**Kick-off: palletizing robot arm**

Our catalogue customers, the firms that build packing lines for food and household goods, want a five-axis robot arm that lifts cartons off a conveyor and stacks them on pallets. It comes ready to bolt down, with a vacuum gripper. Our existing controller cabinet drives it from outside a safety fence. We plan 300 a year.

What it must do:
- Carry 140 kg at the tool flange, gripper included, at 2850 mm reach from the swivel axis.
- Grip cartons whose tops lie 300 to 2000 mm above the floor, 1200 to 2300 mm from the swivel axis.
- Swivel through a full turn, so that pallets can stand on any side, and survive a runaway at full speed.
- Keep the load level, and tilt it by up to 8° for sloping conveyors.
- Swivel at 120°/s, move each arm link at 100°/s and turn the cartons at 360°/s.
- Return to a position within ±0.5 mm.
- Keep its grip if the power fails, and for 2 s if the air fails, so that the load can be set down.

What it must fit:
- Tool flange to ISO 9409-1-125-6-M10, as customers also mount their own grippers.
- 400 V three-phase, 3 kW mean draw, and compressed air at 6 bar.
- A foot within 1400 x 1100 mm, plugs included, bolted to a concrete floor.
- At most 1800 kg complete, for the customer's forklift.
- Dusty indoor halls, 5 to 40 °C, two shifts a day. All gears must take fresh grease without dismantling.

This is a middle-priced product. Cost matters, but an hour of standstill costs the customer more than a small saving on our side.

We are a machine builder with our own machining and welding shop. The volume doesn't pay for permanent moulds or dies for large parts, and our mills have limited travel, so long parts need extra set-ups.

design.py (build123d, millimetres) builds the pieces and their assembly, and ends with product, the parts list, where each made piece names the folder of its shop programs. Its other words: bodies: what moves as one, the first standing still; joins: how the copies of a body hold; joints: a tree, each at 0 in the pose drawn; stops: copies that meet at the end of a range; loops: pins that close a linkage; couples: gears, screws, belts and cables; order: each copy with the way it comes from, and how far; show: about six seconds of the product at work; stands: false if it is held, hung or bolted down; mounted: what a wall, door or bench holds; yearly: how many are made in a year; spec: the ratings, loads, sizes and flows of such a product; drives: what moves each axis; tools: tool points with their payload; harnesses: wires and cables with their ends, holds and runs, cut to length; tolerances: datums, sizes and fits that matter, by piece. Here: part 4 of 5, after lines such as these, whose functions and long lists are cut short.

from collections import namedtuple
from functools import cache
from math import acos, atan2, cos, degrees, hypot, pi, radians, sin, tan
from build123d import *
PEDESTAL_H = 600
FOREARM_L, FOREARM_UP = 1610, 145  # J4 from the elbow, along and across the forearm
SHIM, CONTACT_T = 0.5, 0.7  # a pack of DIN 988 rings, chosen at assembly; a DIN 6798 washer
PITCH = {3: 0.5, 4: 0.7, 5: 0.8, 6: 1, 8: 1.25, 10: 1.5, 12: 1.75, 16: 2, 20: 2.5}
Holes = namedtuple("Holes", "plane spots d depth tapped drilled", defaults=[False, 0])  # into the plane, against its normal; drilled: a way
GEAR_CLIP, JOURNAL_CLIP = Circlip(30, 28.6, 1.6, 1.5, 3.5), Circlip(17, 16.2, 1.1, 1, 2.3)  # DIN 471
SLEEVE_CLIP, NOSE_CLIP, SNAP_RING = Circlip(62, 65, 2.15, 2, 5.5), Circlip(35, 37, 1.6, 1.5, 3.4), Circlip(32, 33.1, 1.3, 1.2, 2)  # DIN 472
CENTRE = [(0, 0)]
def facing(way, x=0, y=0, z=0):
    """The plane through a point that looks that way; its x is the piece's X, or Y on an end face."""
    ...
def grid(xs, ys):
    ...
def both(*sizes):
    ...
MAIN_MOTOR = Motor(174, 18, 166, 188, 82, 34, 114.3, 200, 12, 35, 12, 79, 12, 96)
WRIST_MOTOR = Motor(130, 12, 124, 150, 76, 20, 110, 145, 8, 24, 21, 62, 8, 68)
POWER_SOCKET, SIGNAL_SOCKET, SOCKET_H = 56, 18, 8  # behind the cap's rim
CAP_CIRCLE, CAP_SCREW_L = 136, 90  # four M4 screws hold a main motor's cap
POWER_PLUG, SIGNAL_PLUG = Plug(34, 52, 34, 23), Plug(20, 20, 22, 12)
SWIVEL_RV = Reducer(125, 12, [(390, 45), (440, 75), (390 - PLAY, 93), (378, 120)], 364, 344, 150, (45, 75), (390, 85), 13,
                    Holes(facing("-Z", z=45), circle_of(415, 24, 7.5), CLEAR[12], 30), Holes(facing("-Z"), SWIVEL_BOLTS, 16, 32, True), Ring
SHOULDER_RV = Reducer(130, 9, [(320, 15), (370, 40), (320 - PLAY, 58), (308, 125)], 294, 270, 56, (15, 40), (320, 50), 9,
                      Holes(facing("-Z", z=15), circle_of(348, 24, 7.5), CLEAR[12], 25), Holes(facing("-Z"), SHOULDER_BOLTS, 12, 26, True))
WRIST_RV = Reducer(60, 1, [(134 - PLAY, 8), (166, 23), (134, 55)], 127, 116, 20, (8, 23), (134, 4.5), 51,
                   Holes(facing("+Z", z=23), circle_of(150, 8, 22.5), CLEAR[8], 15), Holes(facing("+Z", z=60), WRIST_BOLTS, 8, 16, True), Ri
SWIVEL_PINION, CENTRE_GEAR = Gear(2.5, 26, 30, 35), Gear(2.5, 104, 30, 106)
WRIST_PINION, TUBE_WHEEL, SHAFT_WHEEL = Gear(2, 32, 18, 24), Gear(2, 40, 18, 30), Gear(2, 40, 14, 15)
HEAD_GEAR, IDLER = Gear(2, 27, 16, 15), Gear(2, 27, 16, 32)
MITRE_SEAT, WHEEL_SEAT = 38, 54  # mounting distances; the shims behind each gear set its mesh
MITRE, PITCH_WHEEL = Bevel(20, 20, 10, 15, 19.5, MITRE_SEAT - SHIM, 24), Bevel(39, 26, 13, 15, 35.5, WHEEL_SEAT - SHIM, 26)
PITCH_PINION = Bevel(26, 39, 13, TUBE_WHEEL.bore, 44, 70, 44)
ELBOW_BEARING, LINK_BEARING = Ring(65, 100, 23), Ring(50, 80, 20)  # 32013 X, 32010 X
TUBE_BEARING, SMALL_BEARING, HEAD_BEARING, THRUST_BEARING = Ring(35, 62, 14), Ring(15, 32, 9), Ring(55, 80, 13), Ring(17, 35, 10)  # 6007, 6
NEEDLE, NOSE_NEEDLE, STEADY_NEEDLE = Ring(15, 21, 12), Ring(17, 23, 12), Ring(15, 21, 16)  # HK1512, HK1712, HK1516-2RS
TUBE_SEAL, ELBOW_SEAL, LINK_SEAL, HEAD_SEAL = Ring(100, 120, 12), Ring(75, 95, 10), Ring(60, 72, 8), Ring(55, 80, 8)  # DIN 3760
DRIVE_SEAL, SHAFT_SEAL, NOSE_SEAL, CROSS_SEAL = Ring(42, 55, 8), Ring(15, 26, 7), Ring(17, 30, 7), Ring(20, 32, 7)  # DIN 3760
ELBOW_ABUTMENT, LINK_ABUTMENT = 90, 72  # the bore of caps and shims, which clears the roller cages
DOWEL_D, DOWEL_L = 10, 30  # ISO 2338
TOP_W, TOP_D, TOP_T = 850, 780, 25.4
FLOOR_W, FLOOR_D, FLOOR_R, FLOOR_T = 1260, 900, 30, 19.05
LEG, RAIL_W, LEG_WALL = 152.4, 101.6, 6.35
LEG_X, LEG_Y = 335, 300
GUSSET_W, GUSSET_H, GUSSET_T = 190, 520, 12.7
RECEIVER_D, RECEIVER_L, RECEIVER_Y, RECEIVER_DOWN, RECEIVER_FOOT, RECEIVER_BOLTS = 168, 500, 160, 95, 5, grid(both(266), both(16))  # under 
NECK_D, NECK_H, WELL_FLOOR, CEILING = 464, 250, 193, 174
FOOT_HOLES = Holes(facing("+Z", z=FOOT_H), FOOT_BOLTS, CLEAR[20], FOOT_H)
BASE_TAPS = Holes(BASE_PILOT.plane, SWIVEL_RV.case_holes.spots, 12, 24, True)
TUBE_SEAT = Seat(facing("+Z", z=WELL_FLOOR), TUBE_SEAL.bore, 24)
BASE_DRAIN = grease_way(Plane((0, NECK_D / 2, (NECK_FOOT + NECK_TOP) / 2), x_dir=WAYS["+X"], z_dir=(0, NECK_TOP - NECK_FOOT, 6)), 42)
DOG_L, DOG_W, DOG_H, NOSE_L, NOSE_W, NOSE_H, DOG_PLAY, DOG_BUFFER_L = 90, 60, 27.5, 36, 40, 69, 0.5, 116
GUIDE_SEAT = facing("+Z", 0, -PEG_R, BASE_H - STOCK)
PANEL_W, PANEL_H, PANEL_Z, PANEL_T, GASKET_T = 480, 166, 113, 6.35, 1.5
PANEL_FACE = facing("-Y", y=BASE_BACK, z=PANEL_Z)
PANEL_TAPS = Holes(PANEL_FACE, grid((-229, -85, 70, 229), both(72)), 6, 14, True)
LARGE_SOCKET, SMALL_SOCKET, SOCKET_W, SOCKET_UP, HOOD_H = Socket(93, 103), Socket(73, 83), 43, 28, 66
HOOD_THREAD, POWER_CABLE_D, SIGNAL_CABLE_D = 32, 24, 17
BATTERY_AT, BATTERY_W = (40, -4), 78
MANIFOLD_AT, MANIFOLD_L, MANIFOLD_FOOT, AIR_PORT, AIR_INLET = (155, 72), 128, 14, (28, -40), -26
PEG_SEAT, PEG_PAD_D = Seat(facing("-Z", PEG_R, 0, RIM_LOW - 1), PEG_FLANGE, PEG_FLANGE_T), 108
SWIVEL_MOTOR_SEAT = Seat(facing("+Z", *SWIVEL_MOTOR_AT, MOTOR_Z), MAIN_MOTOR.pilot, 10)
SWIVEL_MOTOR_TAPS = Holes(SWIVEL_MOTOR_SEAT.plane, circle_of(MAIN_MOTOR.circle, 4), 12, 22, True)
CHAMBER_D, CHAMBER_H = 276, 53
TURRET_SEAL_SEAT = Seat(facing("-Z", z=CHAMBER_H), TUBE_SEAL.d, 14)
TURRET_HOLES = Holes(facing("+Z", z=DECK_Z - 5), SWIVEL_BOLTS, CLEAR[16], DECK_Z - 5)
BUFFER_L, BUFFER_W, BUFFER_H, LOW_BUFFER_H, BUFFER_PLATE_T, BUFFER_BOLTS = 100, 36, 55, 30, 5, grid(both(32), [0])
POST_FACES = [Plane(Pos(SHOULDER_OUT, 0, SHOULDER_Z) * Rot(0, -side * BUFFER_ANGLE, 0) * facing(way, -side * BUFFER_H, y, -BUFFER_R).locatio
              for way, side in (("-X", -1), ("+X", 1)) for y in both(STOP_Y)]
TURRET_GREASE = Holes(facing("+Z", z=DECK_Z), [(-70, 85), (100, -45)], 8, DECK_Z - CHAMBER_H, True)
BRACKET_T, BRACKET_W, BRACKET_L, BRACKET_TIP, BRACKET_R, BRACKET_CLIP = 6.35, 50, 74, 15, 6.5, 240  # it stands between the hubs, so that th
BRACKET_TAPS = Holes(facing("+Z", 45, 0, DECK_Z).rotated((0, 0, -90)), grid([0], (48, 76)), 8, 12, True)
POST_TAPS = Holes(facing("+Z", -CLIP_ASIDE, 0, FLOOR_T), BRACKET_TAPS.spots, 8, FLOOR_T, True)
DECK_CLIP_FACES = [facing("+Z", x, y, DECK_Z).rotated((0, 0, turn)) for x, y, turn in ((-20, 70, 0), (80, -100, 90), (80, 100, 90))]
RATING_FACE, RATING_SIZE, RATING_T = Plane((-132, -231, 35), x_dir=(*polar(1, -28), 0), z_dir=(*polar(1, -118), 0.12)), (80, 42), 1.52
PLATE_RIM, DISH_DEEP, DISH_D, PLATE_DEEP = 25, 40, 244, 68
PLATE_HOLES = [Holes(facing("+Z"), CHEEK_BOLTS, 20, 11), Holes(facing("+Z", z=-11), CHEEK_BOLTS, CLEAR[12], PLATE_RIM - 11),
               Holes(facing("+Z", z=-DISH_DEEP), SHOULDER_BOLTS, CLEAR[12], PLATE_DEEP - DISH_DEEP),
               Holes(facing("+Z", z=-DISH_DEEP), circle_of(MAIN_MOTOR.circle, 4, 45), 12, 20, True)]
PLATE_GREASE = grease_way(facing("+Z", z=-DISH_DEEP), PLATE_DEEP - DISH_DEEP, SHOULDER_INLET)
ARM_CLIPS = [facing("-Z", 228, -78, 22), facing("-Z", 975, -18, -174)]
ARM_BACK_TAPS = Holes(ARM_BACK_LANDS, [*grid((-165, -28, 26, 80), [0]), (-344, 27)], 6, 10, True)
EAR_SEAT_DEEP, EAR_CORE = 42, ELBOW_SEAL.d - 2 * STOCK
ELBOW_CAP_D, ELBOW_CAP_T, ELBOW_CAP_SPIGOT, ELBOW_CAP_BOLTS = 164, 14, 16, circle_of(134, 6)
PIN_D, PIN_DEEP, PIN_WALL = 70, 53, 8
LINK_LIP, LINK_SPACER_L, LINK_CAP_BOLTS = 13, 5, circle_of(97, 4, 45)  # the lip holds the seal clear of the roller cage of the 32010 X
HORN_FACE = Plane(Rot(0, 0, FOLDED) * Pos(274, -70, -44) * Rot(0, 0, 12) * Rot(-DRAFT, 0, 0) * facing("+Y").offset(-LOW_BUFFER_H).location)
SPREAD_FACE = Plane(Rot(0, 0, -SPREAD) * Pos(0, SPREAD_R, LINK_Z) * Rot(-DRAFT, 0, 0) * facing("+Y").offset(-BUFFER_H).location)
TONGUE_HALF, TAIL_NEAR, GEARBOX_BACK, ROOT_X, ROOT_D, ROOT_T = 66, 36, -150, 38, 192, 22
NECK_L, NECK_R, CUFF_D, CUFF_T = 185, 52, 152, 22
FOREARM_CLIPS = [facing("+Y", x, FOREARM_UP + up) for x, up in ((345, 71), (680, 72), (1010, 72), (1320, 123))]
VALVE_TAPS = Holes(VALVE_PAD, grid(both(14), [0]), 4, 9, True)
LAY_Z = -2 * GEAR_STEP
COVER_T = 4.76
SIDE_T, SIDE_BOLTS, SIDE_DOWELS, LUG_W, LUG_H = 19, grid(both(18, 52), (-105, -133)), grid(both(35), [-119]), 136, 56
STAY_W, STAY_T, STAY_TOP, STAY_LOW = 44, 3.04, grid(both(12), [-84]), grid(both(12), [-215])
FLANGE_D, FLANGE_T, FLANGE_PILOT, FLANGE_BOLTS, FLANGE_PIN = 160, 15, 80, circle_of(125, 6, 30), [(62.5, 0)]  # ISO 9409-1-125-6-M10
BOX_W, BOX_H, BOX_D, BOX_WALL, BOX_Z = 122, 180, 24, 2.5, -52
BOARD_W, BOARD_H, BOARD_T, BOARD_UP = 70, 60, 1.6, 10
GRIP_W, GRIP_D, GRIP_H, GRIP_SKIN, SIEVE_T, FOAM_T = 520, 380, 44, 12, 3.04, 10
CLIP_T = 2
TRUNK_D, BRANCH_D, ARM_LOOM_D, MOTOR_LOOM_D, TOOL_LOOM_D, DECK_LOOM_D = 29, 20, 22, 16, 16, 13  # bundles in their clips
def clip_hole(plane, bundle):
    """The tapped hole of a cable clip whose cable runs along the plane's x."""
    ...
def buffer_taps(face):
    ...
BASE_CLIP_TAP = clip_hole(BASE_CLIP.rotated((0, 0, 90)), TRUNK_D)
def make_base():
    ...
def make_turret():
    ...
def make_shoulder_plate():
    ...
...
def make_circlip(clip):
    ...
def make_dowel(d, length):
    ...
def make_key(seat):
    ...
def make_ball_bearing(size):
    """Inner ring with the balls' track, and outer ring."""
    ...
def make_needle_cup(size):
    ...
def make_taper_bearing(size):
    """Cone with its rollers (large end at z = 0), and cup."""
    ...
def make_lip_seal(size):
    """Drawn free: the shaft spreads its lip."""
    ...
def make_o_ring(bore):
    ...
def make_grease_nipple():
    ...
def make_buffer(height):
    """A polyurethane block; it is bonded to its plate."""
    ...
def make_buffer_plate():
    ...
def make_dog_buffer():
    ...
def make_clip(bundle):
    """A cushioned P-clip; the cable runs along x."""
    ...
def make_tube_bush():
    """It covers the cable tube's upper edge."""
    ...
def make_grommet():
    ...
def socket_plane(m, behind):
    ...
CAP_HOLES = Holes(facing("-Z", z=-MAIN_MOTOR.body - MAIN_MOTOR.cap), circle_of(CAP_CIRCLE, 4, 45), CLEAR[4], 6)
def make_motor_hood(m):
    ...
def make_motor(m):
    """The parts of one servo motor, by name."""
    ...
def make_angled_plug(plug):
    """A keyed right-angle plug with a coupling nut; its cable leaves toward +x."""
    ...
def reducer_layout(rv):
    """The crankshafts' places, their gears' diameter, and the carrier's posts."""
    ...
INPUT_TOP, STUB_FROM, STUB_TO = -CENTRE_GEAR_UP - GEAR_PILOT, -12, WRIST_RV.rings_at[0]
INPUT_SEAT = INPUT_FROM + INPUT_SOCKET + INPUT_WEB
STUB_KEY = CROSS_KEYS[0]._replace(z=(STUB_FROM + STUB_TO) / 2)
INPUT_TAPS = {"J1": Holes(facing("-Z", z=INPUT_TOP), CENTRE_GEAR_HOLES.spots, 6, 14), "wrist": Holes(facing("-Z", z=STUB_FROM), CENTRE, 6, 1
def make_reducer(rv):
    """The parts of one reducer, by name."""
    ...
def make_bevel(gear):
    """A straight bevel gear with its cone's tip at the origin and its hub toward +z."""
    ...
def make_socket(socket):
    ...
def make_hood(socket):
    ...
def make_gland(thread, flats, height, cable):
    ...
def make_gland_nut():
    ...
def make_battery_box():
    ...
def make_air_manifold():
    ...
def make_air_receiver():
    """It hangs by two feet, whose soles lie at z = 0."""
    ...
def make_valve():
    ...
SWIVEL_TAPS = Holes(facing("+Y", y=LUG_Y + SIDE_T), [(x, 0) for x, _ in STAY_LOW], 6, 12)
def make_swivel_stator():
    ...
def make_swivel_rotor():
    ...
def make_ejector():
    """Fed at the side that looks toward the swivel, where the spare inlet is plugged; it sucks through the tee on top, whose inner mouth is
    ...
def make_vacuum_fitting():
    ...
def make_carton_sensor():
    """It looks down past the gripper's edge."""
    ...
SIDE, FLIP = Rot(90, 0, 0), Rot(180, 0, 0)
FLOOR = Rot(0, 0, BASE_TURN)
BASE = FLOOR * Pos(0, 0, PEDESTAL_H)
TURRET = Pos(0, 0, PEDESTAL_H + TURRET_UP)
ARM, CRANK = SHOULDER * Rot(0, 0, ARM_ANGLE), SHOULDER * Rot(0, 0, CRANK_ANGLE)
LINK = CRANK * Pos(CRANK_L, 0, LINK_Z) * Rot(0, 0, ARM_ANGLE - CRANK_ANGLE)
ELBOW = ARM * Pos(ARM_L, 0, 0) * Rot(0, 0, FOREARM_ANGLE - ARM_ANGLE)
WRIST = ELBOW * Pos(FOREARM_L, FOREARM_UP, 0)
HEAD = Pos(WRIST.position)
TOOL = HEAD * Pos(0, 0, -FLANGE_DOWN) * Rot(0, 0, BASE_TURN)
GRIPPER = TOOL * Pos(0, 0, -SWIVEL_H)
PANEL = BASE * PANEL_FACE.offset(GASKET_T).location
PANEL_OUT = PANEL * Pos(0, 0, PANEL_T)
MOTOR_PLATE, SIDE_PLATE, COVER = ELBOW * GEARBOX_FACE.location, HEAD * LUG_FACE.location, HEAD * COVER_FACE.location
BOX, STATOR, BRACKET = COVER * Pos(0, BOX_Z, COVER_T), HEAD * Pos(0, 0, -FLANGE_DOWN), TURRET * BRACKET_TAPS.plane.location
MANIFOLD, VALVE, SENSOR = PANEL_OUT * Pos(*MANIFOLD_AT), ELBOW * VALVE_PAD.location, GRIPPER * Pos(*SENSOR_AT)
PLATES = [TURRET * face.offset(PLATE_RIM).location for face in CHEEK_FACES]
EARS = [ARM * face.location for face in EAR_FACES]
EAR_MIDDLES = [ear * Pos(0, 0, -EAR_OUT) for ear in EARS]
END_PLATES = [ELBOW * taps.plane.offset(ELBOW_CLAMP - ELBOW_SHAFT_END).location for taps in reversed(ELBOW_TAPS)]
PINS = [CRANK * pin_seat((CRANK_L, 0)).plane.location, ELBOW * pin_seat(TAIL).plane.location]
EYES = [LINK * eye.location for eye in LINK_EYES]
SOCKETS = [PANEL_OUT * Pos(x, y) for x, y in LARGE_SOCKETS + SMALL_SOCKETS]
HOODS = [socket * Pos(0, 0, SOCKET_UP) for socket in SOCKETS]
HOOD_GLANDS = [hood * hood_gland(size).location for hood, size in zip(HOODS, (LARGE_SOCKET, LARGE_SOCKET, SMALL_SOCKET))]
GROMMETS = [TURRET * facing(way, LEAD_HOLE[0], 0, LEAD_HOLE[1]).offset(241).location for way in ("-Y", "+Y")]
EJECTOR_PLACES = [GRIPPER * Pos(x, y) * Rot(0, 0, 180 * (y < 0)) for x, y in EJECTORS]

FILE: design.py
POST, RECEIVER, PEG = FLOOR * POST_TAPS.plane.location, BASE * Pos(0, RECEIVER_Y, -TOP_T), TURRET * PEG_SEAT.plane.location
TRUNK_CLIPS = [BASE * BASE_CLIP_TAP.plane.location, BRACKET * BRACKET_FACE.location, POST * POST_FACE.location]
ARM_LOOM_CLIPS = [ARM * plane.location for plane in ARM_CLIPS] + [ELBOW * CASING_CLIP_TAP.plane.location]
MOTOR_CLIPS = [ELBOW * CASING_TOP_CLIP.location]
TOOL_CLIPS, HOSE_CLIPS = [ELBOW * plane.location for plane in FOREARM_CLIPS], [SIDE_PLATE * SIDE_CLIP.location]
DECK_CLIPS, BRANCH_CLIPS = [TURRET * plane.location for plane in DECK_CLIP_FACES], [BRACKET * BRANCH_FACE.location]
CLIPS = {"Trunk": (TRUNK_CLIPS, TRUNK_D), "Arm": (ARM_LOOM_CLIPS, ARM_LOOM_D), "Motor": (MOTOR_CLIPS, MOTOR_LOOM_D), "Forearm": (TOOL_CLIPS, TOOL_LOOM_D),
         "Hose": (HOSE_CLIPS, WRAPPED_HOSE_D), "Deck": (DECK_CLIPS, DECK_LOOM_D), "Branch": (BRANCH_CLIPS, BRANCH_D)}
CLIP_SCREWS = [clip * Pos(*clip_hole(Plane.XY, d).spots[0], CLIP_T) for clips, d in CLIPS.values() for clip in clips]


def up(z):
    return Pos(0, 0, z)


def on(frames, holes, rise=0):
    """A place over each hole of a pattern, in one frame or in several."""
    return [frame * holes.plane.location * Pos(x, y, rise) for frame in (frames if isinstance(frames, list) else [frames]) for x, y in holes.spots]


def meshed(place, teeth, mate, mate_teeth, contact):
    """The place turned about its own axis until its teeth lie in the mate's gaps at the contact."""
    seen = [Plane(p).to_local_coords(contact) for p in (place, mate)]
    own, other = (degrees(atan2(v.Y, v.X)) for v in seen)
    ways = [Plane(p).z_dir.cross(contact - p.position) for p in (place, mate)]
    phase = 180 + other * mate_teeth * (1 if ways[0].dot(ways[1]) > 0 else -1)
    return place * Rot(0, 0, (own - phase / teeth) % (360 / teeth))


def spur_meshed(place, gear, mate, mate_gear):
    return meshed(place, gear.teeth, mate, mate_gear.teeth, (place.position + mate.position) / 2)


def bevel_meshed(place, gear, mate, mate_gear):
    return meshed(place, gear.teeth, mate, mate_gear.teeth, place.position + Plane(place).z_dir + Plane(mate).z_dir)


# Each grease chamber's inlet, then its outlets
GREASE_WAYS = [on(TURRET, TURRET_GREASE) + on(BASE, BASE_DRAIN), on(PLATES[0], PLATE_GREASE) + on(ARM, hub_grease(1)), on(PLATES[1], PLATE_GREASE) + on(CRANK, hub_grease(-1)),
               on(ELBOW, CASING_INLET) + on(ELBOW, CASING_OUTLET), on(SIDE_PLATE, SIDE_GREASE) + on(WRIST, BARREL_GREASE),
               *[on(HEAD, inlet) + on(HEAD, outlet) for inlet, outlet in (POCKET_GREASE, ROLL_GREASE)]]
NIPPLES, GREASE_PLUGS = [way[0] for way in GREASE_WAYS], [place for way in GREASE_WAYS for place in way[1:]]
GUIDE = BASE * GUIDE_SEAT.location
BUFFERS = [TURRET * face.location for face in POST_FACES] + [CRANK * SPREAD_FACE.location, ARM * HORN_FACE.location]

# reducers and motors
J1_RV, J1_CASE = TURRET * FLIP, TURRET * FLOOR * FLIP
SHOULDER_RVS = [plate * up(-PLATE_DEEP) * FLIP for plate in PLATES]
SHOULDER_CASES = [link * hub_face(side).offset(SHOULDER_RV.flange[1]).location * FLIP for link, side in ((ARM, 1), (CRANK, -1))]
J4_CASE, J5_CASE = (frame * seat.plane.offset(-WRIST_RV.flange[0]).location for frame, seat in ((WRIST, PITCH_SEAT), (HEAD, ROLL_SEAT)))
J4_RV, J5_RV = SIDE_PLATE * up(SIDE_PILOT.depth - WRIST_RV.length), TOOL * up(FLANGE_T + WRIST_RV.length) * FLIP
J1_MOTOR = TURRET * SWIVEL_MOTOR_SEAT.plane.location * FLIP
SHOULDER_MOTORS = [plate * up(-DISH_DEEP) * FLIP for plate in PLATES]
MAIN_MOTORS = [J1_MOTOR * Rot(0, 0, 45), *SHOULDER_MOTORS]
MAIN_CAPS = [J1_MOTOR * Rot(0, 0, 180), SHOULDER_MOTORS[0] * Rot(0, 0, 90), SHOULDER_MOTORS[1] * Rot(0, 0, -90)]
WRIST_MOTORS = [MOTOR_PLATE * seat.plane.location * FLIP for seat in WRIST_MOTOR_SEATS]
PLUG_TURNS = (90, 60, 120, 90, 90)  # each plug's tail is turned toward its cable's way
POWER_PLUGS, SIGNAL_PLUGS = ([cap * socket_plane(m, behind).location * Rot(0, 0, turn) for cap, m, turn in zip(MAIN_CAPS + WRIST_MOTORS, 3 * [MAIN_MOTOR] + 2 * [WRIST_MOTOR], PLUG_TURNS)]
                             for behind in (POWER_SOCKET, SIGNAL_SOCKET))

# the gear trains, each wheel meshed with the one before
CENTRE_WHEEL = TURRET * up(CENTRE_GEAR_UP)
J1_ROTOR = spur_meshed(J1_MOTOR, SWIVEL_PINION, CENTRE_WHEEL, CENTRE_GEAR)
J1_PINION = J1_ROTOR * up(MAIN_MOTOR.shoulder + SWIVEL_PINION_L) * FLIP
J4_WHEEL, J5_MITRE, BACKWARD = HEAD * facing("+Y").location, HEAD * facing("-Z", z=LAY_Z).location, WRIST * facing("-X").location
TUBE = bevel_meshed(BACKWARD, PITCH_PINION, J4_WHEEL, PITCH_WHEEL)
TUBE_ENDS = [TUBE * up(TUBE_TIP), TUBE * up(FOREARM_L - TUBE_REAR) * FLIP]
DRIVE_TUBE, STEADIES = TUBE_ENDS[0] * up(TUBE_END_L), [TUBE_ENDS[0] * up(z + STEADY_L) * FLIP for z in STEADIES_AT]
TUBE_PINS = [DRIVE_TUBE * holes.plane.offset(-TUBE_PIN_L).location for holes in DRIVE_TUBE_PINS]
CARTRIDGES = [HEAD * facing("-Y", z=z).location for z in (0, LAY_Z)]
HEAD_RING = WRIST * HEAD_BEARING_SEAT.plane.offset(-HEAD_BEARING_SEAT.depth).location
LAY_SHAFT = bevel_meshed(CARTRIDGES[1], MITRE, J5_MITRE, MITRE)
IDLER_PIN = HEAD * IDLER_SEAT.plane.location
IDLER_WHEEL = spur_meshed(IDLER_PIN * up(IDLER_MIDDLE), IDLER, LAY_SHAFT, HEAD_GEAR)
CROSS_SHAFTS = [spur_meshed(CARTRIDGES[0], HEAD_GEAR, IDLER_WHEEL, IDLER), LAY_SHAFT]
SHAFT_TIP = bevel_meshed(BACKWARD, MITRE, CROSS_SHAFTS[0], MITRE)
SHAFT, SHAFT_END = SHAFT_TIP * up(SHAFT_START), SHAFT_TIP * up(FOREARM_L - SHAFT_REAR) * FLIP
WRIST_ROTORS = [spur_meshed(motor, WRIST_PINION, mate, TUBE_WHEEL) for motor, mate in zip(WRIST_MOTORS, (TUBE_ENDS[1], SHAFT_END))]
MITRES = [*CROSS_SHAFTS, J5_MITRE]
WRIST_INPUTS = [J4_WHEEL * up(WHEEL_SEAT - STUB_TO), J5_MITRE * up(MITRE_SEAT - STUB_TO)]
SMALL_BEARINGS = [c * up(z) for c in CARTRIDGES for z in (MITRE_SEAT, LIP_AT - SMALL_BEARING.width)] + [IDLER_WHEEL * up(z) for z in (-IDLER_STACK / 2, SNAP_RING.t / 2)]
SHAFT_WASHERS = [*[m * up(MITRE.front) * FLIP for m in MITRES], J4_WHEEL * up(PITCH_WHEEL.front) * FLIP, *[s * up(SPUR_OUT) for s in CROSS_SHAFTS],
                 IDLER_PIN * up(IDLER_TO), SHAFT_TIP * up(MITRE.front) * FLIP]
LINK_BEARINGS = [place for pin in PINS for place in (pin * up(PIN_COLLAR + LINK_BEARING.width) * FLIP, pin * up(PIN_L - LINK_BEARING.width))]

CAP, LOW_CAP, BUTTON = "ISO4762", "DIN7984", "ISO7380"
SCREWS = {
    "Foot screw": (CAP, 20, 65), "J1 case screw": (CAP, 12, 50), "Turret screw": (CAP, 16, 100), "Centre gear screw": (CAP, 6, 30),
    "Cheek screw": (CAP, 12, 35), "Carrier screw": (CAP, 12, 50), "Hub screw": (CAP, 12, 45), "Main motor screw": (CAP, 12, 35),
    "Swivel pinion screw": (CAP, 12, 35), "Input gear screw": (CAP, 12, 40), "Elbow cap screw": (CAP, 8, 20), "Pin screw": (LOW_CAP, 16, 35), "Link cap screw": (CAP, 6, 20),
    "Root screw": (CAP, 10, 40), "Neck screw": (CAP, 10, 40), "Motor plate screw": (CAP, 8, 30), "Wrist motor screw": (CAP, 8, 25),
    "Wrist pinion screw": (BUTTON, 8, 20), "Wrist case screw": (CAP, 8, 30), "Wrist output screw": (CAP, 8, 20), "Side plate screw": (CAP, 10, 30),
    "Cartridge screw": (CAP, 6, 16), "Shaft end screw": (BUTTON, 6, 12), "Idler screw": (CAP, 6, 16), "Cover screw": (CAP, 6, 16),
    "Panel screw": (CAP, 6, 20), "Socket screw": (CAP, 4, 10), "Manifold screw": (CAP, 6, 20), "Earth screw": (CAP, 6, 10),
    "Bracket screw": (CAP, 8, 16), "Clip screw": (CAP, 6, 10), "Grease plug": (CAP, 8, 8), "Blanking screw": (CAP, 6, 8), "Drain plug": (CAP, 10, 10),
    "Stay screw": (BUTTON, 6, 12), "Box screw": (CAP, 4, 8), "Board screw": ("TAPPING", 2.9, 9.5), "Lid screw": ("TAPPING", 2.9, 9.5),
    "Valve screw": (CAP, 4, 12), "Gripper screw": (CAP, 10, 70), "Sole screw": (BUTTON, 6, 12), "Ejector screw": (CAP, 4, 12),
    "Buffer screw": (CAP, 8, 16), "Guide screw": (CAP, 16, 45), "Elbow screw": (CAP, 8, 30), "Peg screw": (CAP, 8, 16),
    "Sleeve screw": (CAP, 4, 12), "Receiver screw": (CAP, 8, 20),
}


def screws(name, places):
    return [place * make_screw(*SCREWS[name]) for place in places]


def stacked(frames, *heights):
    return [frame * up(z) for frame in frames for z in heights]


def main_bearings(frames, rv):
    return stacked(frames, 0.18 * rv.length, 0.7 * rv.length)


def cycloid_discs(frames, rv):
    return stacked(frames, 0.31 * rv.length, 0.56 * rv.length)


def crankshafts(frames, rv):
    return [frame * Pos(x, y) for frame in frames for x, y in reducer_layout(rv)[0]]


if __name__ == "__main__":
    main_motor, wrist_motor = make_motor(MAIN_MOTOR), make_motor(WRIST_MOTOR)
    swivel_rv, shoulder_rv, wrist_rv = make_reducer(SWIVEL_RV), make_reducer(SHOULDER_RV), make_reducer(WRIST_RV)
    elbow_cone, elbow_cup = make_taper_bearing(ELBOW_BEARING)
    link_cone, link_cup = make_taper_bearing(LINK_BEARING)
    tube_inner, tube_outer = make_ball_bearing(TUBE_BEARING)
    small_inner, small_outer = make_ball_bearing(SMALL_BEARING)
    head_inner, head_outer = make_ball_bearing(HEAD_BEARING)
    thrust_inner, thrust_outer = make_ball_bearing(THRUST_BEARING)
    centre_inner, centre_outer = make_ball_bearing(SWIVEL_RV.ring)
    rail_z, leg_out = PEDESTAL_H - TOP_T - LEG / 2, LEG_X + LEG / 2

    def each(places, piece):
        return [place * piece for place in places]

    assembly = Compound(children=[
        FLOOR * make_floor_plate(),  # Floor plate-1
        *each([FLOOR * Pos(x, y, FLOOR_T) for x, y in grid(both(LEG_X), both(LEG_Y))], make_leg()),  # Leg
        *each([FLOOR * facing("+X", LEG / 2 - LEG_X, y, rail_z).location for y in both(LEG_Y)], make_long_rail()),  # Long rail
        *each([FLOOR * facing("+Y", x, LEG / 2 - LEG_Y, rail_z).location for x in both(LEG_X)], make_short_rail()),  # Short rail
        *each([FLOOR * Pos(x, y, FLOOR_T) * Rot(0, 0, 180 * (x < 0)) * SIDE * up(-GUSSET_T / 2) for x, y in grid(both(leg_out), both(LEG_Y))], make_gusset()),  # Gusset
        BASE * up(-TOP_T) * make_top_plate(),  # Top plate-1
        POST * make_trunk_post(),  # Trunk post-1
        RECEIVER * make_air_receiver(),  # Air receiver-1
        *screws("Receiver screw", [RECEIVER * Pos(x, y, -RECEIVER_FOOT) * FLIP for x, y in RECEIVER_BOLTS]),  # Receiver screw
        BASE * make_base(),  # Base-1
        *each(on(BASE, FOOT_HOLES), make_washer(21, 37, 3)),  # Foot washer
        *screws("Foot screw", on(BASE, FOOT_HOLES, 3)),  # Foot screw
        BASE * PANEL_FACE.location * make_panel_gasket(),  # Panel gasket-1
        PANEL * make_connector_panel(),  # Connector panel-1
        *each(on(BASE, PANEL_TAPS, GASKET_T + PANEL_T) + on(PANEL, EARTH_TAP), make_washer(6.4, 11, CONTACT_T)),  # Contact washer
        *screws("Panel screw", on(BASE, PANEL_TAPS, GASKET_T + PANEL_T + CONTACT_T)),  # Panel screw
        *each(SOCKETS[:2], make_socket(LARGE_SOCKET)),  # Large socket
        SOCKETS[2] * make_socket(SMALL_SOCKET),  # Small socket-1
        *each(HOODS[:2], make_hood(LARGE_SOCKET)),  # Large plug
        HOODS[2] * make_hood(SMALL_SOCKET),  # Small plug-1
        HOOD_GLANDS[0] * up(-34) * make_gland(HOOD_THREAD, 36, 34, POWER_CABLE_D + 0.5),  # Power gland-1
        *each(stacked(HOOD_GLANDS[1:], -34), make_gland(HOOD_THREAD, 36, 34, SIGNAL_CABLE_D + 0.5)),  # Plug gland
        PANEL_OUT * Pos(*BATTERY_AT) * make_battery_box(),  # Battery box-1
        *screws("Socket screw", on(PANEL, SOCKET_TAPS, 5)),  # Socket screw
        MANIFOLD * make_air_manifold(),  # Air manifold-1
        *screws("Manifold screw", on(PANEL, MANIFOLD_TAPS, MANIFOLD_FOOT)),  # Manifold screw
        *screws("Earth screw", on(PANEL, EARTH_TAP, CONTACT_T + 1)),  # Earth screw
        BASE * up(WELL_FLOOR - TUBE_SEAT.depth) * make_cable_tube(),  # Cable tube-1
        BASE * up(WELL_FLOOR - TUBE_SEAT.depth + GUARD_L) * make_tube_bush(),  # Tube bush-1
        J1_CASE * swivel_rv["case"],  # J1 reducer case-1
        *each(main_bearings([J1_CASE], SWIVEL_RV), swivel_rv["bearing"]),  # J1 main bearing
        J1_CASE * up(SWIVEL_RV.seal) * swivel_rv["seal"],  # J1 reducer seal-1
        J1_CASE * up(SWIVEL_RV.groove[1]) * swivel_rv["O-ring"],  # J1 O-ring-1
        J1_RV * swivel_rv["carrier"],  # J1 reducer carrier-1
        *each(cycloid_discs([J1_RV], SWIVEL_RV), swivel_rv["disc"]),  # J1 cycloid disc
        *each(crankshafts([J1_RV], SWIVEL_RV), swivel_rv["crank"]),  # J1 eccentric shaft
        J1_RV * swivel_rv["input"],  # J1 reducer input-1
        *each(stacked([J1_RV], *SWIVEL_RV.rings_at), centre_inner),  # J1 input bearing inner
        *each(stacked([J1_RV], *SWIVEL_RV.rings_at), centre_outer),  # J1 input bearing outer
        *screws("J1 case screw", on(BASE, BASE_TAPS, SWIVEL_RV.case_holes.depth)),  # J1 case screw
        CENTRE_WHEEL * make_centre_gear(),  # Centre gear-1
        *screws("Centre gear screw", on(CENTRE_WHEEL, CENTRE_GEAR_HOLES)),  # Centre gear screw
        GUIDE * make_stop_dog(),  # Stop dog-1
        *each([GUIDE * Pos(x, 0) for x in both(GUIDE_END - DOG_BUFFER_L / 2)], make_dog_buffer()),  # Dog buffer
        GUIDE * make_stop_guide(),  # Stop guide-1
        *screws("Guide screw", on(GUIDE, GUIDE_HOLES[1])),  # Guide screw
        TURRET * make_turret(),  # Turret-1

        TURRET * up(CHAMBER_H + TURRET_SEAL_SEAT.depth) * FLIP * make_lip_seal(TUBE_SEAL),  # Tube seal-1
        *screws("Turret screw", on(TURRET, TURRET_HOLES)),  # Turret screw
        PEG * make_stop_peg(),  # Stop peg-1
        *screws("Peg screw", on(PEG, PEG_HOLES[1])),  # Peg screw
        TURRET * RATING_FACE.location * make_rating_plate(),  # Rating plate-1
        *each(BUFFERS[:-1], make_buffer(BUFFER_H)),  # Stop buffer
        *each(BUFFERS[:-1], make_buffer_plate()),  # Stop buffer plate
        BUFFERS[-1] * make_buffer(LOW_BUFFER_H),  # Horn buffer-1
        BUFFERS[-1] * make_buffer_plate(),  # Horn buffer plate-1
        *screws("Buffer screw", on(BUFFERS, buffer_taps(Plane.XY), BUFFER_PLATE_T)),  # Buffer screw
        BRACKET * make_harness_bracket(),  # Harness bracket-1
        *screws("Bracket screw", on(TURRET, BRACKET_TAPS, BRACKET_T) + on(FLOOR, POST_TAPS, BRACKET_T)),  # Bracket screw
        *each(GROMMETS, make_grommet()),  # Grommet
        *each(PLATES, make_shoulder_plate()),  # Shoulder plate
        *screws("Cheek screw", on(PLATES, PLATE_HOLES[1])),  # Cheek screw
        *screws("Carrier screw", on(PLATES, PLATE_HOLES[2])),  # Carrier screw
        *each(SHOULDER_CASES, shoulder_rv["case"]),  # Shoulder reducer case
        *each(main_bearings(SHOULDER_CASES, SHOULDER_RV), shoulder_rv["bearing"]),  # Shoulder main bearing
        *each(stacked(SHOULDER_CASES, SHOULDER_RV.seal), shoulder_rv["seal"]),  # Shoulder reducer seal
        *each(stacked(SHOULDER_CASES, SHOULDER_RV.groove[1]), shoulder_rv["O-ring"]),  # Shoulder O-ring
        *each(SHOULDER_RVS, shoulder_rv["carrier"]),  # Shoulder reducer carrier
        *each(cycloid_discs(SHOULDER_RVS, SHOULDER_RV), shoulder_rv["disc"]),  # Shoulder cycloid disc
        *each(crankshafts(SHOULDER_RVS, SHOULDER_RV), shoulder_rv["crank"]),  # Shoulder eccentric shaft
        *each(SHOULDER_RVS, shoulder_rv["input"]),  # Shoulder reducer input
        *screws("Input gear screw", stacked(SHOULDER_RVS, INPUT_SEAT)),  # Input gear screw
        *screws("Hub screw", on(SHOULDER_CASES, SHOULDER_RV.case_holes)),  # Hub screw
        *each(MAIN_MOTORS, main_motor["housing"]),  # Main motor housing
        *each(MAIN_MOTORS, main_motor["stator"]),  # Main motor stator
        *each([J1_ROTOR, *SHOULDER_MOTORS], main_motor["rotor"]),  # Main motor rotor
        *each(stacked(MAIN_MOTORS, -14, -MAIN_MOTOR.body), main_motor["bearing"]),  # Main motor bearing
        *each(stacked(MAIN_MOTORS, -2), main_motor["seal"]),  # Main motor seal
        *each(MAIN_MOTORS, main_motor["brake"]),  # Main motor brake
        *each(MAIN_MOTORS, main_motor["encoder"]),  # Main motor encoder
        *each(MAIN_CAPS, main_motor["cap"]),  # Main motor cap
        *each(on(MAIN_CAPS, CAP_HOLES), make_screw(CAP, 4, CAP_SCREW_L)),  # Main motor cap screw
        J1_MOTOR * make_motor_hood(MAIN_MOTOR),  # Main motor guard-1
        *screws("Main motor screw", on(TURRET, SWIVEL_MOTOR_TAPS, MAIN_MOTOR.flange) + on(PLATES, PLATE_HOLES[3], MAIN_MOTOR.flange)),  # Main motor screw
        J1_PINION * make_swivel_pinion(),  # Swivel pinion-1
        J1_PINION * up(PINION_RECESS) * FLIP * make_washer(13.5, 44, 4),  # Swivel pinion washer-1
        *screws("Swivel pinion screw", [J1_PINION * up(PINION_RECESS - 4) * FLIP]),  # Swivel pinion screw
        ARM * make_lower_arm(),  # Lower arm-1
        *screws("Blanking screw", on(ARM, ARM_BACK_TAPS)),  # Blanking screw
        CRANK * make_crank(),  # Crank-1
        LINK * make_rear_link(),  # Rear link-1
        *each(PINS, make_link_pin()),  # Link pin
        *each(stacked(PINS, PIN_L), make_pin_washer()),  # Pin washer
        *screws("Pin screw", [pin * up(-PIN_DEEP - PIN_WALL) * FLIP for pin in PINS] + stacked(PINS, PIN_L + END_PLATE_T)),  # Pin screw
        *each(LINK_BEARINGS, link_cone),  # Link bearing cone
        *each(LINK_BEARINGS, link_cup),  # Link bearing cup
        *each(stacked(PINS, PIN_COLLAR + LINK_BEARING.width), make_link_spacer()),  # Link spacer
        *each(stacked(PINS, PIN_COLLAR - LINK_LIP), make_lip_seal(LINK_SEAL)),  # Link seal
        *each(stacked(PINS, PIN_L), make_washer(LINK_ABUTMENT, LINK_BEARING.d - 0.2, SHIM)),  # Link shim
        *each(EYES, make_link_cap()),  # Link cap
        *screws("Link cap screw", on(EYES, LINK_CAP_HOLES[1])),  # Link cap screw
        ELBOW * make_elbow_casing(),  # Elbow casing-1
        ELBOW * make_elbow_shaft(),  # Elbow shaft-1
        *each(END_PLATES, make_end_plate()),  # End plate
        *screws("Elbow screw", on(END_PLATES, END_PLATE_HOLES)),  # Elbow screw
        EAR_MIDDLES[1] * up(TONGUE_HALF) * make_elbow_spacer(),  # Elbow spacer-1
        *each(stacked(EARS, -EAR_SEAT_DEEP - ELBOW_SEAL.width - 1), make_lip_seal(ELBOW_SEAL)),  # Elbow seal
        *each(stacked(EAR_MIDDLES, ELBOW_BEARING_AT), elbow_cone),  # Elbow bearing cone
        *each(stacked(EAR_MIDDLES, ELBOW_BEARING_AT), elbow_cup),  # Elbow bearing cup
        *each(stacked(EARS, -ELBOW_CAP_SPIGOT - SHIM), make_washer(ELBOW_ABUTMENT, ELBOW_BEARING.d - 0.2, SHIM)),  # Elbow shim
        *each(EARS, make_elbow_cap()),  # Elbow cap
        *screws("Elbow cap screw", on(EARS, ELBOW_CAP_HOLES[1])),  # Elbow cap screw
        MOTOR_PLATE * make_motor_plate(),  # Motor plate-1
        *each(on(ELBOW, GEARBOX_DOWELS, -10), make_dowel(6, 20)),  # Motor plate dowel
        *screws("Motor plate screw", on(MOTOR_PLATE, MOTOR_PLATE_HOLES)),  # Motor plate screw
        *each(WRIST_MOTORS, wrist_motor["housing"]),  # Wrist motor housing
        *each(WRIST_MOTORS, wrist_motor["stator"]),  # Wrist motor stator
        *each(WRIST_ROTORS, wrist_motor["rotor"]),  # Wrist motor rotor
        *each(stacked(WRIST_MOTORS, -14, -WRIST_MOTOR.body), wrist_motor["bearing"]),  # Wrist motor bearing
        *each(stacked(WRIST_MOTORS, -2), wrist_motor["seal"]),  # Wrist motor seal
        *each(WRIST_MOTORS, wrist_motor["brake"]),  # Wrist motor brake
        *each(WRIST_MOTORS, wrist_motor["encoder"]),  # Wrist motor encoder
        *each(WRIST_MOTORS, wrist_motor["cap"]),  # Wrist motor cap
        *screws("Wrist motor screw", on(MOTOR_PLATE, WRIST_MOTOR_TAPS, WRIST_MOTOR.flange)),  # Wrist motor screw
        *each([WRIST_ROTORS[0] * up(WRIST_MOTOR.shoulder + WRIST_PINION_L) * FLIP, WRIST_ROTORS[1] * up(WRIST_MOTOR.shoulder)], make_wrist_pinion()),  # Wrist pinion
        *each(stacked(WRIST_ROTORS, WRIST_MOTOR.shoulder + WRIST_PINION_L), make_washer(9, 28, 3)),  # Wrist pinion washer
        *screws("Wrist pinion screw", stacked(WRIST_ROTORS, WRIST_MOTOR.shoulder + WRIST_PINION_L + 3)),  # Wrist pinion screw
        *each(POWER_PLUGS, make_angled_plug(POWER_PLUG)),  # Power plug
        *each(SIGNAL_PLUGS, make_angled_plug(SIGNAL_PLUG)),  # Encoder plug
        ELBOW * make_forearm(),  # Forearm-1
        *each([place for holes in FOREARM_DOWELS for place in on(ELBOW, holes, -holes.depth)], make_dowel(DOWEL_D, DOWEL_L)),  # Forearm dowel
        *each(on(ELBOW, CASING_TAPS, ROOT_T), make_washer(10.5, 20, 2)),  # Root washer
        *screws("Root screw", on(ELBOW, CASING_TAPS, ROOT_T + 2)),  # Root screw
        *screws("Drain plug", on(ELBOW, DRAIN_TAP)),  # Drain plug
        DRIVE_TUBE * make_drive_tube(),  # Drive tube-1
        TUBE_ENDS[0] * make_tube_nose(),  # Tube nose-1
        TUBE_ENDS[1] * make_tube_end(),  # Tube end-1
        *each(STEADIES, make_steady_bush()),  # Steady bush
        *each(STEADIES, make_needle_cup(STEADY_NEEDLE)),  # Steady bearing
        *each(TUBE_PINS, make_dowel(TUBE_PIN_D, TUBE_PIN_L)),  # Tube pin
        *each(stacked(TUBE_ENDS, TUBE_SEAT_L), tube_inner),  # Tube bearing inner
        *each(stacked(TUBE_ENDS, TUBE_SEAT_L), tube_outer),  # Tube bearing outer
        *each([BACKWARD * up(SLEEVE_LEDGE) * FLIP, ELBOW * REAR_SEAL_SEAT.plane.offset(-REAR_SEAL_SEAT.depth).location], make_lip_seal(DRIVE_SEAL)),  # Drive seal
        *each(stacked(TUBE_ENDS, TUBE_KEY.z), make_key(TUBE_KEY)),  # Tube key
        *each(stacked(TUBE_ENDS, CLIP_ROOM - GEAR_CLIP.t), make_circlip(GEAR_CLIP)),  # Gear circlip
        *each(stacked(TUBE_ENDS[1:], 0, INNER_NEEDLE_AT), make_needle_cup(NEEDLE)),  # Needle bearing
        TUBE_ENDS[1] * up(SHAFT_SEAL_AT + SHAFT_SEAL.width) * FLIP * make_lip_seal(SHAFT_SEAL),  # Shaft seal-1
        TUBE_ENDS[0] * make_needle_cup(NOSE_NEEDLE),  # Nose bearing-1
        TUBE_ENDS[0] * up(NOSE_SEAL_AT + NOSE_SEAL.width) * FLIP * make_lip_seal(NOSE_SEAL),  # Nose seal-1
        TUBE_ENDS[0] * up(THRUST_AT) * thrust_inner,  # Thrust bearing inner-1
        TUBE_ENDS[0] * up(THRUST_AT) * thrust_outer,  # Thrust bearing outer-1
        TUBE_ENDS[0] * up(THRUST_AT + THRUST_BEARING.width) * make_circlip(NOSE_CLIP),  # Nose circlip-1
        SHAFT_TIP * up(JOURNAL_AT - JOURNAL_CLIP.t) * make_circlip(JOURNAL_CLIP),  # Journal circlip-1
        SHAFT_TIP * make_mitre_shaft(),  # Mitre shaft-1
        *each([*stacked([SHAFT_TIP, *MITRES], MITRE.back), J4_WHEEL * up(PITCH_WHEEL.back)], make_washer(SHAFT_D + 0.1, 21, SHIM)),  # Shaft shim
        TUBE_ENDS[1] * make_tube_wheel(),  # Tube wheel-1
        TUBE * make_bevel(PITCH_PINION),  # Bevel pinion-1
        J4_WHEEL * make_bevel(PITCH_WHEEL),  # Bevel wheel-1
        SHAFT * make_drive_shaft(),  # Drive shaft-1
        SHAFT_END * make_shaft_wheel(),  # Shaft wheel-1
        SHAFT_TIP * make_bevel(MITRE),  # Shaft mitre-1
        *each(on(SHAFT, SHAFT_PINS, -SHAFT_D / 2 - 11), make_dowel(4, 22)),  # Cross pin
        *each(MITRES, make_bevel(MITRE)),  # Mitre gear
        *each(stacked(CROSS_SHAFTS, *[k.z for k in CROSS_KEYS]) + stacked(WRIST_INPUTS, STUB_KEY.z) + stacked([SHAFT_TIP], CROSS_KEYS[0].z), make_key(CROSS_KEYS[0])),  # Shaft key
        *each(SHAFT_WASHERS, make_washer(6.4, 18, 1.6)),  # Shaft end washer
        *screws("Shaft end screw", stacked(SHAFT_WASHERS, 1.6)),  # Shaft end screw
        BACKWARD * make_neck_sleeve(),  # Neck sleeve-1
        BACKWARD * up(PITCH_PINION.back - SLEEVE_CLIP.t) * make_circlip(SLEEVE_CLIP),  # Sleeve circlip-1
        BACKWARD * up(SLEEVE_GROOVE.z + SLEEVE_GROOVE.width / 2) * make_o_ring(NECK_SEAT.d),  # Sleeve O-ring-1
        WRIST * SLEEVE_TAPS.plane.location * make_pinion_shim(),  # Pinion shim-1
        *screws("Sleeve screw", on(BACKWARD, SLEEVE_HOLES)),  # Sleeve screw
        WRIST * make_wrist_housing(),  # Wrist housing-1
        *screws("Neck screw", on(ELBOW, CUFF_TAPS, CUFF_T)),  # Neck screw
        HEAD_RING * head_inner,  # Head bearing inner-1
        HEAD_RING * head_outer,  # Head bearing outer-1
        HEAD_RING * up(HEAD_BEARING.width) * make_lip_seal(HEAD_SEAL),  # Head seal-1
        J4_CASE * wrist_rv["case"],  # J4 reducer case-1
        *each(main_bearings([J4_CASE], WRIST_RV), wrist_rv["bearing"]),  # J4 main bearing
        J4_CASE * up(WRIST_RV.seal) * wrist_rv["seal"],  # J4 reducer seal-1
        J4_CASE * up(WRIST_RV.groove[1]) * wrist_rv["O-ring"],  # J4 O-ring-1
        J4_RV * wrist_rv["carrier"],  # J4 reducer carrier-1
        *each(cycloid_discs([J4_RV], WRIST_RV), wrist_rv["disc"]),  # J4 cycloid disc
        *each(crankshafts([J4_RV], WRIST_RV), wrist_rv["crank"]),  # J4 eccentric shaft
        WRIST_INPUTS[0] * wrist_rv["input"],  # J4 reducer input-1
        *each(stacked([J4_RV], *WRIST_RV.rings_at), small_inner),  # J4 input bearing inner
        *each(stacked([J4_RV], *WRIST_RV.rings_at), small_outer),  # J4 input bearing outer
        HEAD * make_wrist_head(),  # Wrist head-1
        SIDE_PLATE * make_side_plate(),  # Side plate-1
        *screws("Side plate screw", on(SIDE_PLATE, SIDE_HOLES[3])),  # Side plate screw
        *each(on(HEAD, LUG_DOWELS, -LUG_DOWELS.depth), make_dowel(DOWEL_D, DOWEL_L)),  # Side plate dowel
        *each(CARTRIDGES, make_cartridge()),  # Cartridge
        *screws("Cartridge screw", on(CARTRIDGES, CARTRIDGE_HOLES)),  # Cartridge screw
        *each(CROSS_SHAFTS, make_cross_shaft()),  # Cross shaft
        *each([c * up(MITRE_SEAT + SMALL_BEARING.width + 1 + CROSS_SEAL.width) * FLIP for c in CARTRIDGES], make_lip_seal(CROSS_SEAL)),  # Cross seal
        *each(stacked(CARTRIDGES, GROOVES["cartridge"][0].z) + stacked([IDLER_WHEEL], -SNAP_RING.t / 2), make_circlip(SNAP_RING)),  # Snap ring
        *each([shaft * up(SPUR_OUT) * FLIP for shaft in CROSS_SHAFTS], make_head_gear()),  # Head gear
        *each(SMALL_BEARINGS, small_inner),  # Small bearing inner
        *each(SMALL_BEARINGS, small_outer),  # Small bearing outer
        IDLER_PIN * make_idler_pin(),  # Idler pin-1
        IDLER_WHEEL * up(IDLER_L / 2) * FLIP * make_idler(),  # Idler-1
        IDLER_WHEEL * up(-SNAP_RING.t / 2) * make_washer(SHAFT_D + 0.1, 21, SNAP_RING.t),  # Idler spacer-1
        *screws("Idler screw", on(IDLER_PIN, IDLER_HOLES)),  # Idler screw
        COVER * make_wrist_cover(),  # Wrist cover-1
        *screws("Cover screw", on(HEAD, COVER_TAPS, COVER_T)),  # Cover screw
        J5_CASE * wrist_rv["case"],  # J5 reducer case-1
        *each(main_bearings([J5_CASE], WRIST_RV), wrist_rv["bearing"]),  # J5 main bearing
        J5_CASE * up(WRIST_RV.seal) * wrist_rv["seal"],  # J5 reducer seal-1
        J5_CASE * up(WRIST_RV.groove[1]) * wrist_rv["O-ring"],  # J5 O-ring-1
        J5_RV * wrist_rv["carrier"],  # J5 reducer carrier-1
        *each(cycloid_discs([J5_RV], WRIST_RV), wrist_rv["disc"]),  # J5 cycloid disc
        *each(crankshafts([J5_RV], WRIST_RV), wrist_rv["crank"]),  # J5 eccentric shaft
        WRIST_INPUTS[1] * wrist_rv["input"],  # J5 reducer input-1
        *each(stacked([J5_RV], *WRIST_RV.rings_at), small_inner),  # J5 input bearing inner
        *each(stacked([J5_RV], *WRIST_RV.rings_at), small_outer),  # J5 input bearing outer
        *screws("Wrist case screw", on([J4_CASE, J5_CASE], WRIST_RV.case_holes)),  # Wrist case screw
        TOOL * make_tool_flange(),  # Tool flange-1
        *screws("Wrist output screw", on(SIDE_PLATE, SIDE_HOLES[1]) + on(TOOL, FLANGE_HOLES[1])),  # Wrist output screw
        *each(NIPPLES, make_grease_nipple()),  # Grease nipple
        *screws("Grease plug", GREASE_PLUGS),  # Grease plug
        *each(TRUNK_CLIPS, make_clip(TRUNK_D)),  # Trunk clip
        *each(ARM_LOOM_CLIPS, make_clip(ARM_LOOM_D)),  # Arm clip
        *each(MOTOR_CLIPS, make_clip(MOTOR_LOOM_D)),  # Motor clip
        *each(TOOL_CLIPS, make_clip(TOOL_LOOM_D)),  # Forearm clip
        *each(HOSE_CLIPS, make_clip(WRAPPED_HOSE_D)),  # Hose clip
        *each(DECK_CLIPS, make_clip(DECK_LOOM_D)),  # Deck clip
        *each(BRANCH_CLIPS, make_clip(BRANCH_D)),  # Branch clip
        *screws("Clip screw", CLIP_SCREWS),  # Clip screw
        VALVE * make_valve(),  # Solenoid valve-1
        *screws("Valve screw", on(ELBOW, VALVE_TAPS, 4)),  # Valve screw
        BOX * make_tool_box(),  # Tool box-1
        *screws("Box screw", on(COVER, BOX_TAPS, BOX_FOOT)),  # Box screw
        BOX * up(BOARD_UP) * make_tool_board(),  # Tool board-1
        *screws("Board screw", on(BOX, BOARD_PILOTS, BOARD_T)),  # Board screw
        *each([BOX * plane.location for plane in BOX_GLANDS], make_gland(12, 15, 22, 6)),  # Box gland
        *each([BOX * plane.offset(-BOX_WALL).location for plane in BOX_GLANDS], make_gland_nut()),  # Gland nut
        BOX * up(BOX_D - BOX_WALL) * make_tool_box_lid(),  # Tool box lid-1
        *screws("Lid screw", on(BOX, LID_PILOTS, BOX_WALL)),  # Lid screw
        *each(on(TOOL, FLANGE_DOWEL, -10), make_dowel(10, 20)),  # Flange dowel
        STATOR * make_swivel_stator(),  # Air swivel stator-1
        TOOL * make_swivel_rotor(),  # Air swivel rotor-1
        SIDE_PLATE * up(SIDE_T) * make_swivel_stay(),  # Swivel stay-1
        *screws("Stay screw", on(SIDE_PLATE, SIDE_TAPS[0], STAY_T) + on(STATOR, SWIVEL_TAPS, STAY_T)),  # Stay screw
        GRIPPER * make_gripper_body(),  # Gripper body-1
        *screws("Gripper screw", on(GRIPPER, GRIP_HOLES[1])),  # Gripper screw
        GRIPPER * GRIP_UNDER.location * make_suction_plate(),  # Suction plate-1
        *screws("Sole screw", on(GRIPPER, SIEVE_TAPS, SIEVE_T)),  # Sole screw
        GRIPPER * GRIP_UNDER.offset(SIEVE_T).location * make_foam_pad(),  # Foam pad-1
        *each(EJECTOR_PLACES, make_ejector()),  # Ejector
        *each(on(GRIPPER, PORT_TAPS), make_vacuum_fitting()),  # Vacuum fitting
        SENSOR * make_carton_sensor(),  # Carton sensor-1
        *screws("Ejector screw", on(GRIPPER, EJECTOR_TAPS, 6)),  # Ejector screw
    ])

# ================================================================ the product
def n(name, first, last=None):
    """The copies of a piece from one number to another."""
    return [f"{name}-{k}" for k in range(first, (last or first) + 1)]


def point(frame, x=0, y=0, z=0):
    return [round(v, 3) for v in (frame * Pos(x, y, z)).position]


def toward(frame, x=0, y=0, z=0):
    return [round(v, 6) for v in (frame * Pos(x, y, z)).position - frame.position]


def reducer_case(name, k=1):
    return [f"{name} reducer case-{k}", f"{name} reducer seal-{k}", f"{name} O-ring-{k}", *n(f"{name} main bearing", 2 * k - 1, 2 * k)]


def reducer_carrier(name, k=1):
    rings = [] if name == "Shoulder" else n(f"{name} input bearing outer", 1, 2)
    return [f"{name} reducer carrier-{k}", *n(f"{name} cycloid disc", 2 * k - 1, 2 * k), *n(f"{name} eccentric shaft", 3 * k - 2, 3 * k), *rings]


def reducer_input(name):
    return [f"{name} reducer input-1", *n(f"{name} input bearing inner", 1, 2)]


def reducer(name):
    return [*reducer_case(name), *reducer_carrier(name), *reducer_input(name)]


def motor_frame(name, k):
    cap_screws = n("Main motor cap screw", 4 * k - 3, 4 * k) if name == "Main" else []
    return [f"{name} motor {part}-{k}" for part in ("housing", "stator", "seal", "brake", "encoder", "cap")] + n(f"{name} motor bearing", 2 * k - 1, 2 * k) + cap_screws


def motor(name, k):
    return [*motor_frame(name, k), f"{name} motor rotor-{k}"]


def shaft_end(k):
    return [f"Shaft end washer-{k}", f"Shaft end screw-{k}"]


def buffer(k):
    """Block, plate and screws; the last one is on the horn."""
    name, copy = ("Horn", 1) if k == len(BUFFERS) else ("Stop", k)
    return [f"{name} buffer-{copy}", f"{name} buffer plate-{copy}", *n("Buffer screw", 2 * k - 1, 2 * k)]


YELLOW, BLACK, GREY, RED = "#e2b80c paint", "#17181a paint", "#55585d paint", "#b3202c plastic"
STEEL, DARK, ALUMINIUM, WHITE = "steel", "blackened steel", "aluminium", "white plastic"
IRON, ALLOY, MILD, C45 = "ductile iron", "aluminium A356", "mild steel S235", "steel C45"
GEAR_STEEL, SHAFT_STEEL, WROUGHT = "case-hardening steel 16MnCr5", "alloy steel 42CrMo4", "aluminium 6061-T6"
MADE = [
    (MILD, BLACK, ["Floor plate", "Leg", "Long rail", "Short rail", "Gusset", "Top plate", "Connector panel"]),
    ("cast iron", BLACK, ["Base"]),
    (IRON, YELLOW, ["Turret", "Shoulder plate", "Lower arm", "Crank", "Rear link", "Elbow casing"]),
    (ALLOY, YELLOW, ["Forearm", "Wrist housing", "Wrist head"]),
    (WROUGHT, YELLOW, ["Motor plate", "Side plate"]),
    (MILD, YELLOW, ["Wrist cover"]),
    (GEAR_STEEL, STEEL, ["Centre gear", "Swivel pinion", "Wrist pinion", "Tube wheel", "Shaft wheel", "Head gear", "Idler"]),
    (SHAFT_STEEL, STEEL, ["Elbow shaft", "Elbow spacer", "Link pin", "Cross shaft", "End plate", "Pin washer"]),
    (C45, STEEL, ["Link spacer", "Cartridge", "Idler pin", "Drive shaft", "Mitre shaft", "Tube end", "Tube nose"]),
    (C45, BLACK, ["Elbow cap", "Link cap"]),
    (C45, DARK, ["Tool flange"]),
    (SHAFT_STEEL, DARK, ["Stop peg", "Stop dog", "Stop guide"]),
    (WROUGHT, "#34302a paint", ["Rating plate"]),
    ("structural steel S355", STEEL, ["Drive tube", "Cable tube"]),
    (MILD, "zinc steel", ["Harness bracket", "Swivel stay", "Trunk post"]),
    (WROUGHT, ALUMINIUM, ["Neck sleeve", "Steady bush", "Gripper body", "Suction plate"]),
    ("stainless steel 304", STEEL, ["Pinion shim"]),
    ("rubber NBR", "black rubber", ["Panel gasket"]),
    ("foam", "dark grey foam", ["Foam pad"]),
    ("ASA", WHITE, ["Tool box", "Tool box lid"]),
    ("FR4", "green plastic", ["Tool board"]),
]


def bought(name, finish, material="steel", grams=None, threads=None):
    return {"bought": name, "finish": finish, "material": material, **({"grams": round(grams)} if grams else {}), **({"threads": threads} if threads else {})}


def threads_of(holes, male=False, pitch=None):
    return [{"male": male, "d": holes.d, "pitch": pitch or PITCH[holes.d], "from": point(place), "to": point(place, z=-holes.depth)} for place in on(Pos(), holes)]


def stud(d, length, pitch=None):
    return threads_of(Holes(Plane.XY, CENTRE, d, length), True, pitch)


def coupling(plane, plug, male=False):
    return threads_of(Holes(plane.offset(SOCKET_H), CENTRE, plug.thread, SOCKET_H), male, 1)


def motor_pieces(name, m, title, kg):
    """One bought motor; its mass is shared out among its parts."""
    parts = {"housing": (BLACK, "aluminium", 170), "stator": ("copper", "steel", 380), "rotor": (STEEL, "steel", 270), "bearing": (STEEL, "steel", 10),
             "seal": ("black rubber", "rubber", 1), "brake": (DARK, "steel", 115), "encoder": ("grey plastic", "plastic", 14), "cap": (RED, "plastic", 30)}
    threads = {"rotor": threads_of(Holes(facing("+Z", z=m.shaft_l), CENTRE, m.end_screw, 32)),
               "cap": coupling(socket_plane(m, POWER_SOCKET), POWER_PLUG, True) + coupling(socket_plane(m, SIGNAL_SOCKET), SIGNAL_PLUG, True)}
    return {f"{name} motor {part}": bought(title, finish, material, share * kg, threads.get(part)) for part, (finish, material, share) in parts.items()}


def reducer_pieces(name, rv, title, grams, input_taps=None):
    parts = {"reducer case": None, "reducer carrier": rv.carrier_holes, "main bearing": None, "cycloid disc": None, "eccentric shaft": None, "reducer input": input_taps}
    pieces = {f"{name} {part}": bought(title, BLACK if "case" in part else STEEL, "steel", mass, taps and threads_of(taps)) for (part, taps), mass in zip(parts.items(), grams)}
    pieces |= {f"{name} input bearing {ring}": bought(title, STEEL) for ring in ("inner", "outer") if rv.ring}
    return pieces | {f"{name} {part}": bought(title, "black rubber", "rubber NBR") for part in ("reducer seal", "O-ring")}


MAIN_SERVO = "AC servo motor 400 V 5.5 kW, 34 N m, 4000 rpm, with 40 N m brake and absolute encoder"
AIR_SWIVEL = "robot air swivel with 8 mm passage, 5-way slip ring and AND junction, ISO 9409-1-125"
DRY = ("Box screw", "Board screw", "Lid screw", "Earth screw", "Panel screw")  # in plastic, or carrying the earth
WRIST_RV_GRAMS = (1420, 2900, 110, 610, 130, 140)
PIECES = {
    **{name: {"folder": name.lower().replace(" ", "_"), "material": material, "finish": finish} for material, finish, names in MADE for name in names},
    **{name: {"bought": f"{kind} {'M' * (kind != 'TAPPING')}{d}x{length}{' thread lock' * (name not in DRY)}", "finish": DARK} for name, (kind, d, length) in SCREWS.items()},
    **{name: bought(f"low-head cap screw DIN 7984 M{d}x{length} thread lock", DARK, threads=stud(d, length)) for name, (kind, d, length) in SCREWS.items() if kind == LOW_CAP},
    **motor_pieces("Main", MAIN_MOTOR, MAIN_SERVO, 30),
    **motor_pieces("Wrist", WRIST_MOTOR, "AC servo motor 400 V 1.8 kW, 12 N m, 4000 rpm, with 12 N m brake and absolute encoder", 12),
    "Main motor guard": bought(MAIN_SERVO, "black plastic", "PA6", 250),
    "Main motor cap screw": bought(MAIN_SERVO, "zinc steel"),
    **reducer_pieces("J1", SWIVEL_RV, "hollow cycloidal reducer with its input on two 6828 bearings, RV-320C class, 35.6:1, 3136 N m", (18000, 34000, 1300, 7500, 1600, 5600), INPUT_TAPS["J1"]),
    **reducer_pieces("Shoulder", SHOULDER_RV, "cycloidal reducer, RV-500 class, 170:1, 4900 N m", (15900, 28500, 1300, 6600, 1500, 1300)),
    **reducer_pieces("J4", WRIST_RV, "cycloidal reducer with its input on two 6002 bearings, RV-42N class, 81:1, 412 N m", WRIST_RV_GRAMS, INPUT_TAPS["wrist"]),
    **reducer_pieces("J5", WRIST_RV, "cycloidal reducer with its input on two 6002 bearings, RV-42N class, 41:1, 412 N m", WRIST_RV_GRAMS, INPUT_TAPS["wrist"]),
    "Bevel pinion": bought("hardened bevel gear, module 2.5, 26 teeth, bore 30", STEEL),
    "Bevel wheel": bought("hardened bevel gear, module 2.5, 39 teeth, bore 15", STEEL),
    **{name: bought("hardened mitre gear, module 2.5, 20 teeth, bore 15", STEEL) for name in ("Mitre gear", "Shaft mitre")},
    **{f"Elbow bearing {ring}": bought("tapered roller bearing 32013 X, 65 x 100 x 23", STEEL) for ring in ("cone", "cup")},
    **{f"Link bearing {ring}": bought("tapered roller bearing 32010 X, 50 x 80 x 20", STEEL) for ring in ("cone", "cup")},
    **{f"Tube bearing {ring}": bought("open ball bearing 6007, 35 x 62 x 14", STEEL) for ring in ("inner", "outer")},
    **{f"Thrust bearing {ring}": bought("sealed ball bearing 6003-2RS, 17 x 35 x 10", STEEL) for ring in ("inner", "outer")},
    **{f"Head bearing {ring}": bought("sealed ball bearing 6911-2RS, 55 x 80 x 13", STEEL) for ring in ("inner", "outer")},
    **{f"Small bearing {ring}": bought("open ball bearing 6002, 15 x 32 x 9", STEEL) for ring in ("inner", "outer")},
    "Needle bearing": bought("drawn cup needle bearing HK1512", STEEL),
    "Nose bearing": bought("drawn cup needle bearing HK1712", STEEL),
    "Steady bearing": bought("sealed drawn cup needle bearing HK1516-2RS, greased for life", STEEL),
    **{f"{name} shim": bought(f"bearing housing shim rings {bore} x {ring.d}", STEEL) for name, bore, ring in (("Elbow", ELBOW_ABUTMENT, ELBOW_BEARING), ("Link", LINK_ABUTMENT, LINK_BEARING))},
    "Shaft shim": bought("shim rings DIN 988 15 x 21", STEEL),
    "Idler spacer": bought("shim ring DIN 988 15 x 21 x 1.2", STEEL),
    **{name: {**bought(f"{kind} {clip.seat} x {clip.t}", DARK, "spring steel"), "flexible": True} for name, kind, clip in (
        ("Gear circlip", "circlip DIN 471", GEAR_CLIP), ("Journal circlip", "circlip DIN 471", JOURNAL_CLIP), ("Sleeve circlip", "circlip DIN 472", SLEEVE_CLIP),
        ("Nose circlip", "circlip DIN 472", NOSE_CLIP), ("Snap ring", "bore circlip SB", SNAP_RING))},
    "Contact washer": bought("serrated lock washer DIN 6798 A 6.4", "zinc steel"),
    **{f"{name} seal": bought(f"shaft seal DIN 3760 {s.bore} x {s.d} x {s.width}", "black rubber", "rubber NBR") for name, s in (
        ("Tube", TUBE_SEAL), ("Elbow", ELBOW_SEAL), ("Link", LINK_SEAL), ("Head", HEAD_SEAL), ("Drive", DRIVE_SEAL), ("Shaft", SHAFT_SEAL), ("Nose", NOSE_SEAL))},
    "Cross seal": bought("shaft seal with two opposed lips, 20 x 32 x 7", "black rubber", "rubber NBR"),
    "Sleeve O-ring": bought("O-ring 76 x 2", "black rubber", "rubber NBR"),
    "Tube key": bought("parallel key DIN 6885-3 A 8 x 5 x 16", STEEL),
    "Shaft key": bought("parallel key DIN 6885 A 5 x 5 x 14", STEEL),
    "Cross pin": bought("coiled spring pin ISO 8748, 4 x 22", STEEL),
    "Tube pin": bought("coiled spring pin ISO 8748, 5 x 16", STEEL),
    "Foot washer": {"bought": "ISO7089 M20"},
    "Root washer": {"bought": "ISO7089 M10"},
    **{f"{name} dowel": {"bought": f"ISO2338 {DOWEL_D}x{DOWEL_L}"} for name in ("Forearm", "Side plate")},
    "Motor plate dowel": {"bought": "ISO2338 6x20"},
    "Flange dowel": {"bought": "ISO2338 10x20"},
    **{name: bought(f"large washer {size}", "zinc steel") for name, size in
       (("Swivel pinion washer", "ISO 7094 12"), ("Wrist pinion washer", "ISO 7094 8"), ("Shaft end washer", "ISO 7093 6"))},
    "Grease nipple": bought("grease nipple DIN 71412 A, M8", "zinc steel", threads=stud(8, 6)),
    **{f"{name} {part}": bought(f"polyurethane buffer {BUFFER_L} x {BUFFER_W} x {height} on a steel plate", finish, material)
       for name, height in (("Stop", BUFFER_H), ("Horn", LOW_BUFFER_H)) for part, finish, material in (("buffer", "black rubber", "rubber"), ("buffer plate", "zinc steel", "steel"))},
    "Dog buffer": bought(f"pre-crushed aluminium honeycomb crash block {DOG_BUFFER_L} x {DOG_W} x 28, 50 MPa", ALUMINIUM, "aluminium", 150),
    "Grommet": bought("split cable grommet 48 x 12", "black rubber", "rubber"),
    "Tube bush": bought("polyamide edge bushing for a bore of 89", "black plastic", "PA6"),
    **{f"{name} clip": bought(f"cushioned P-clip {d} mm", "black rubber") for name, (_, d) in CLIPS.items()},
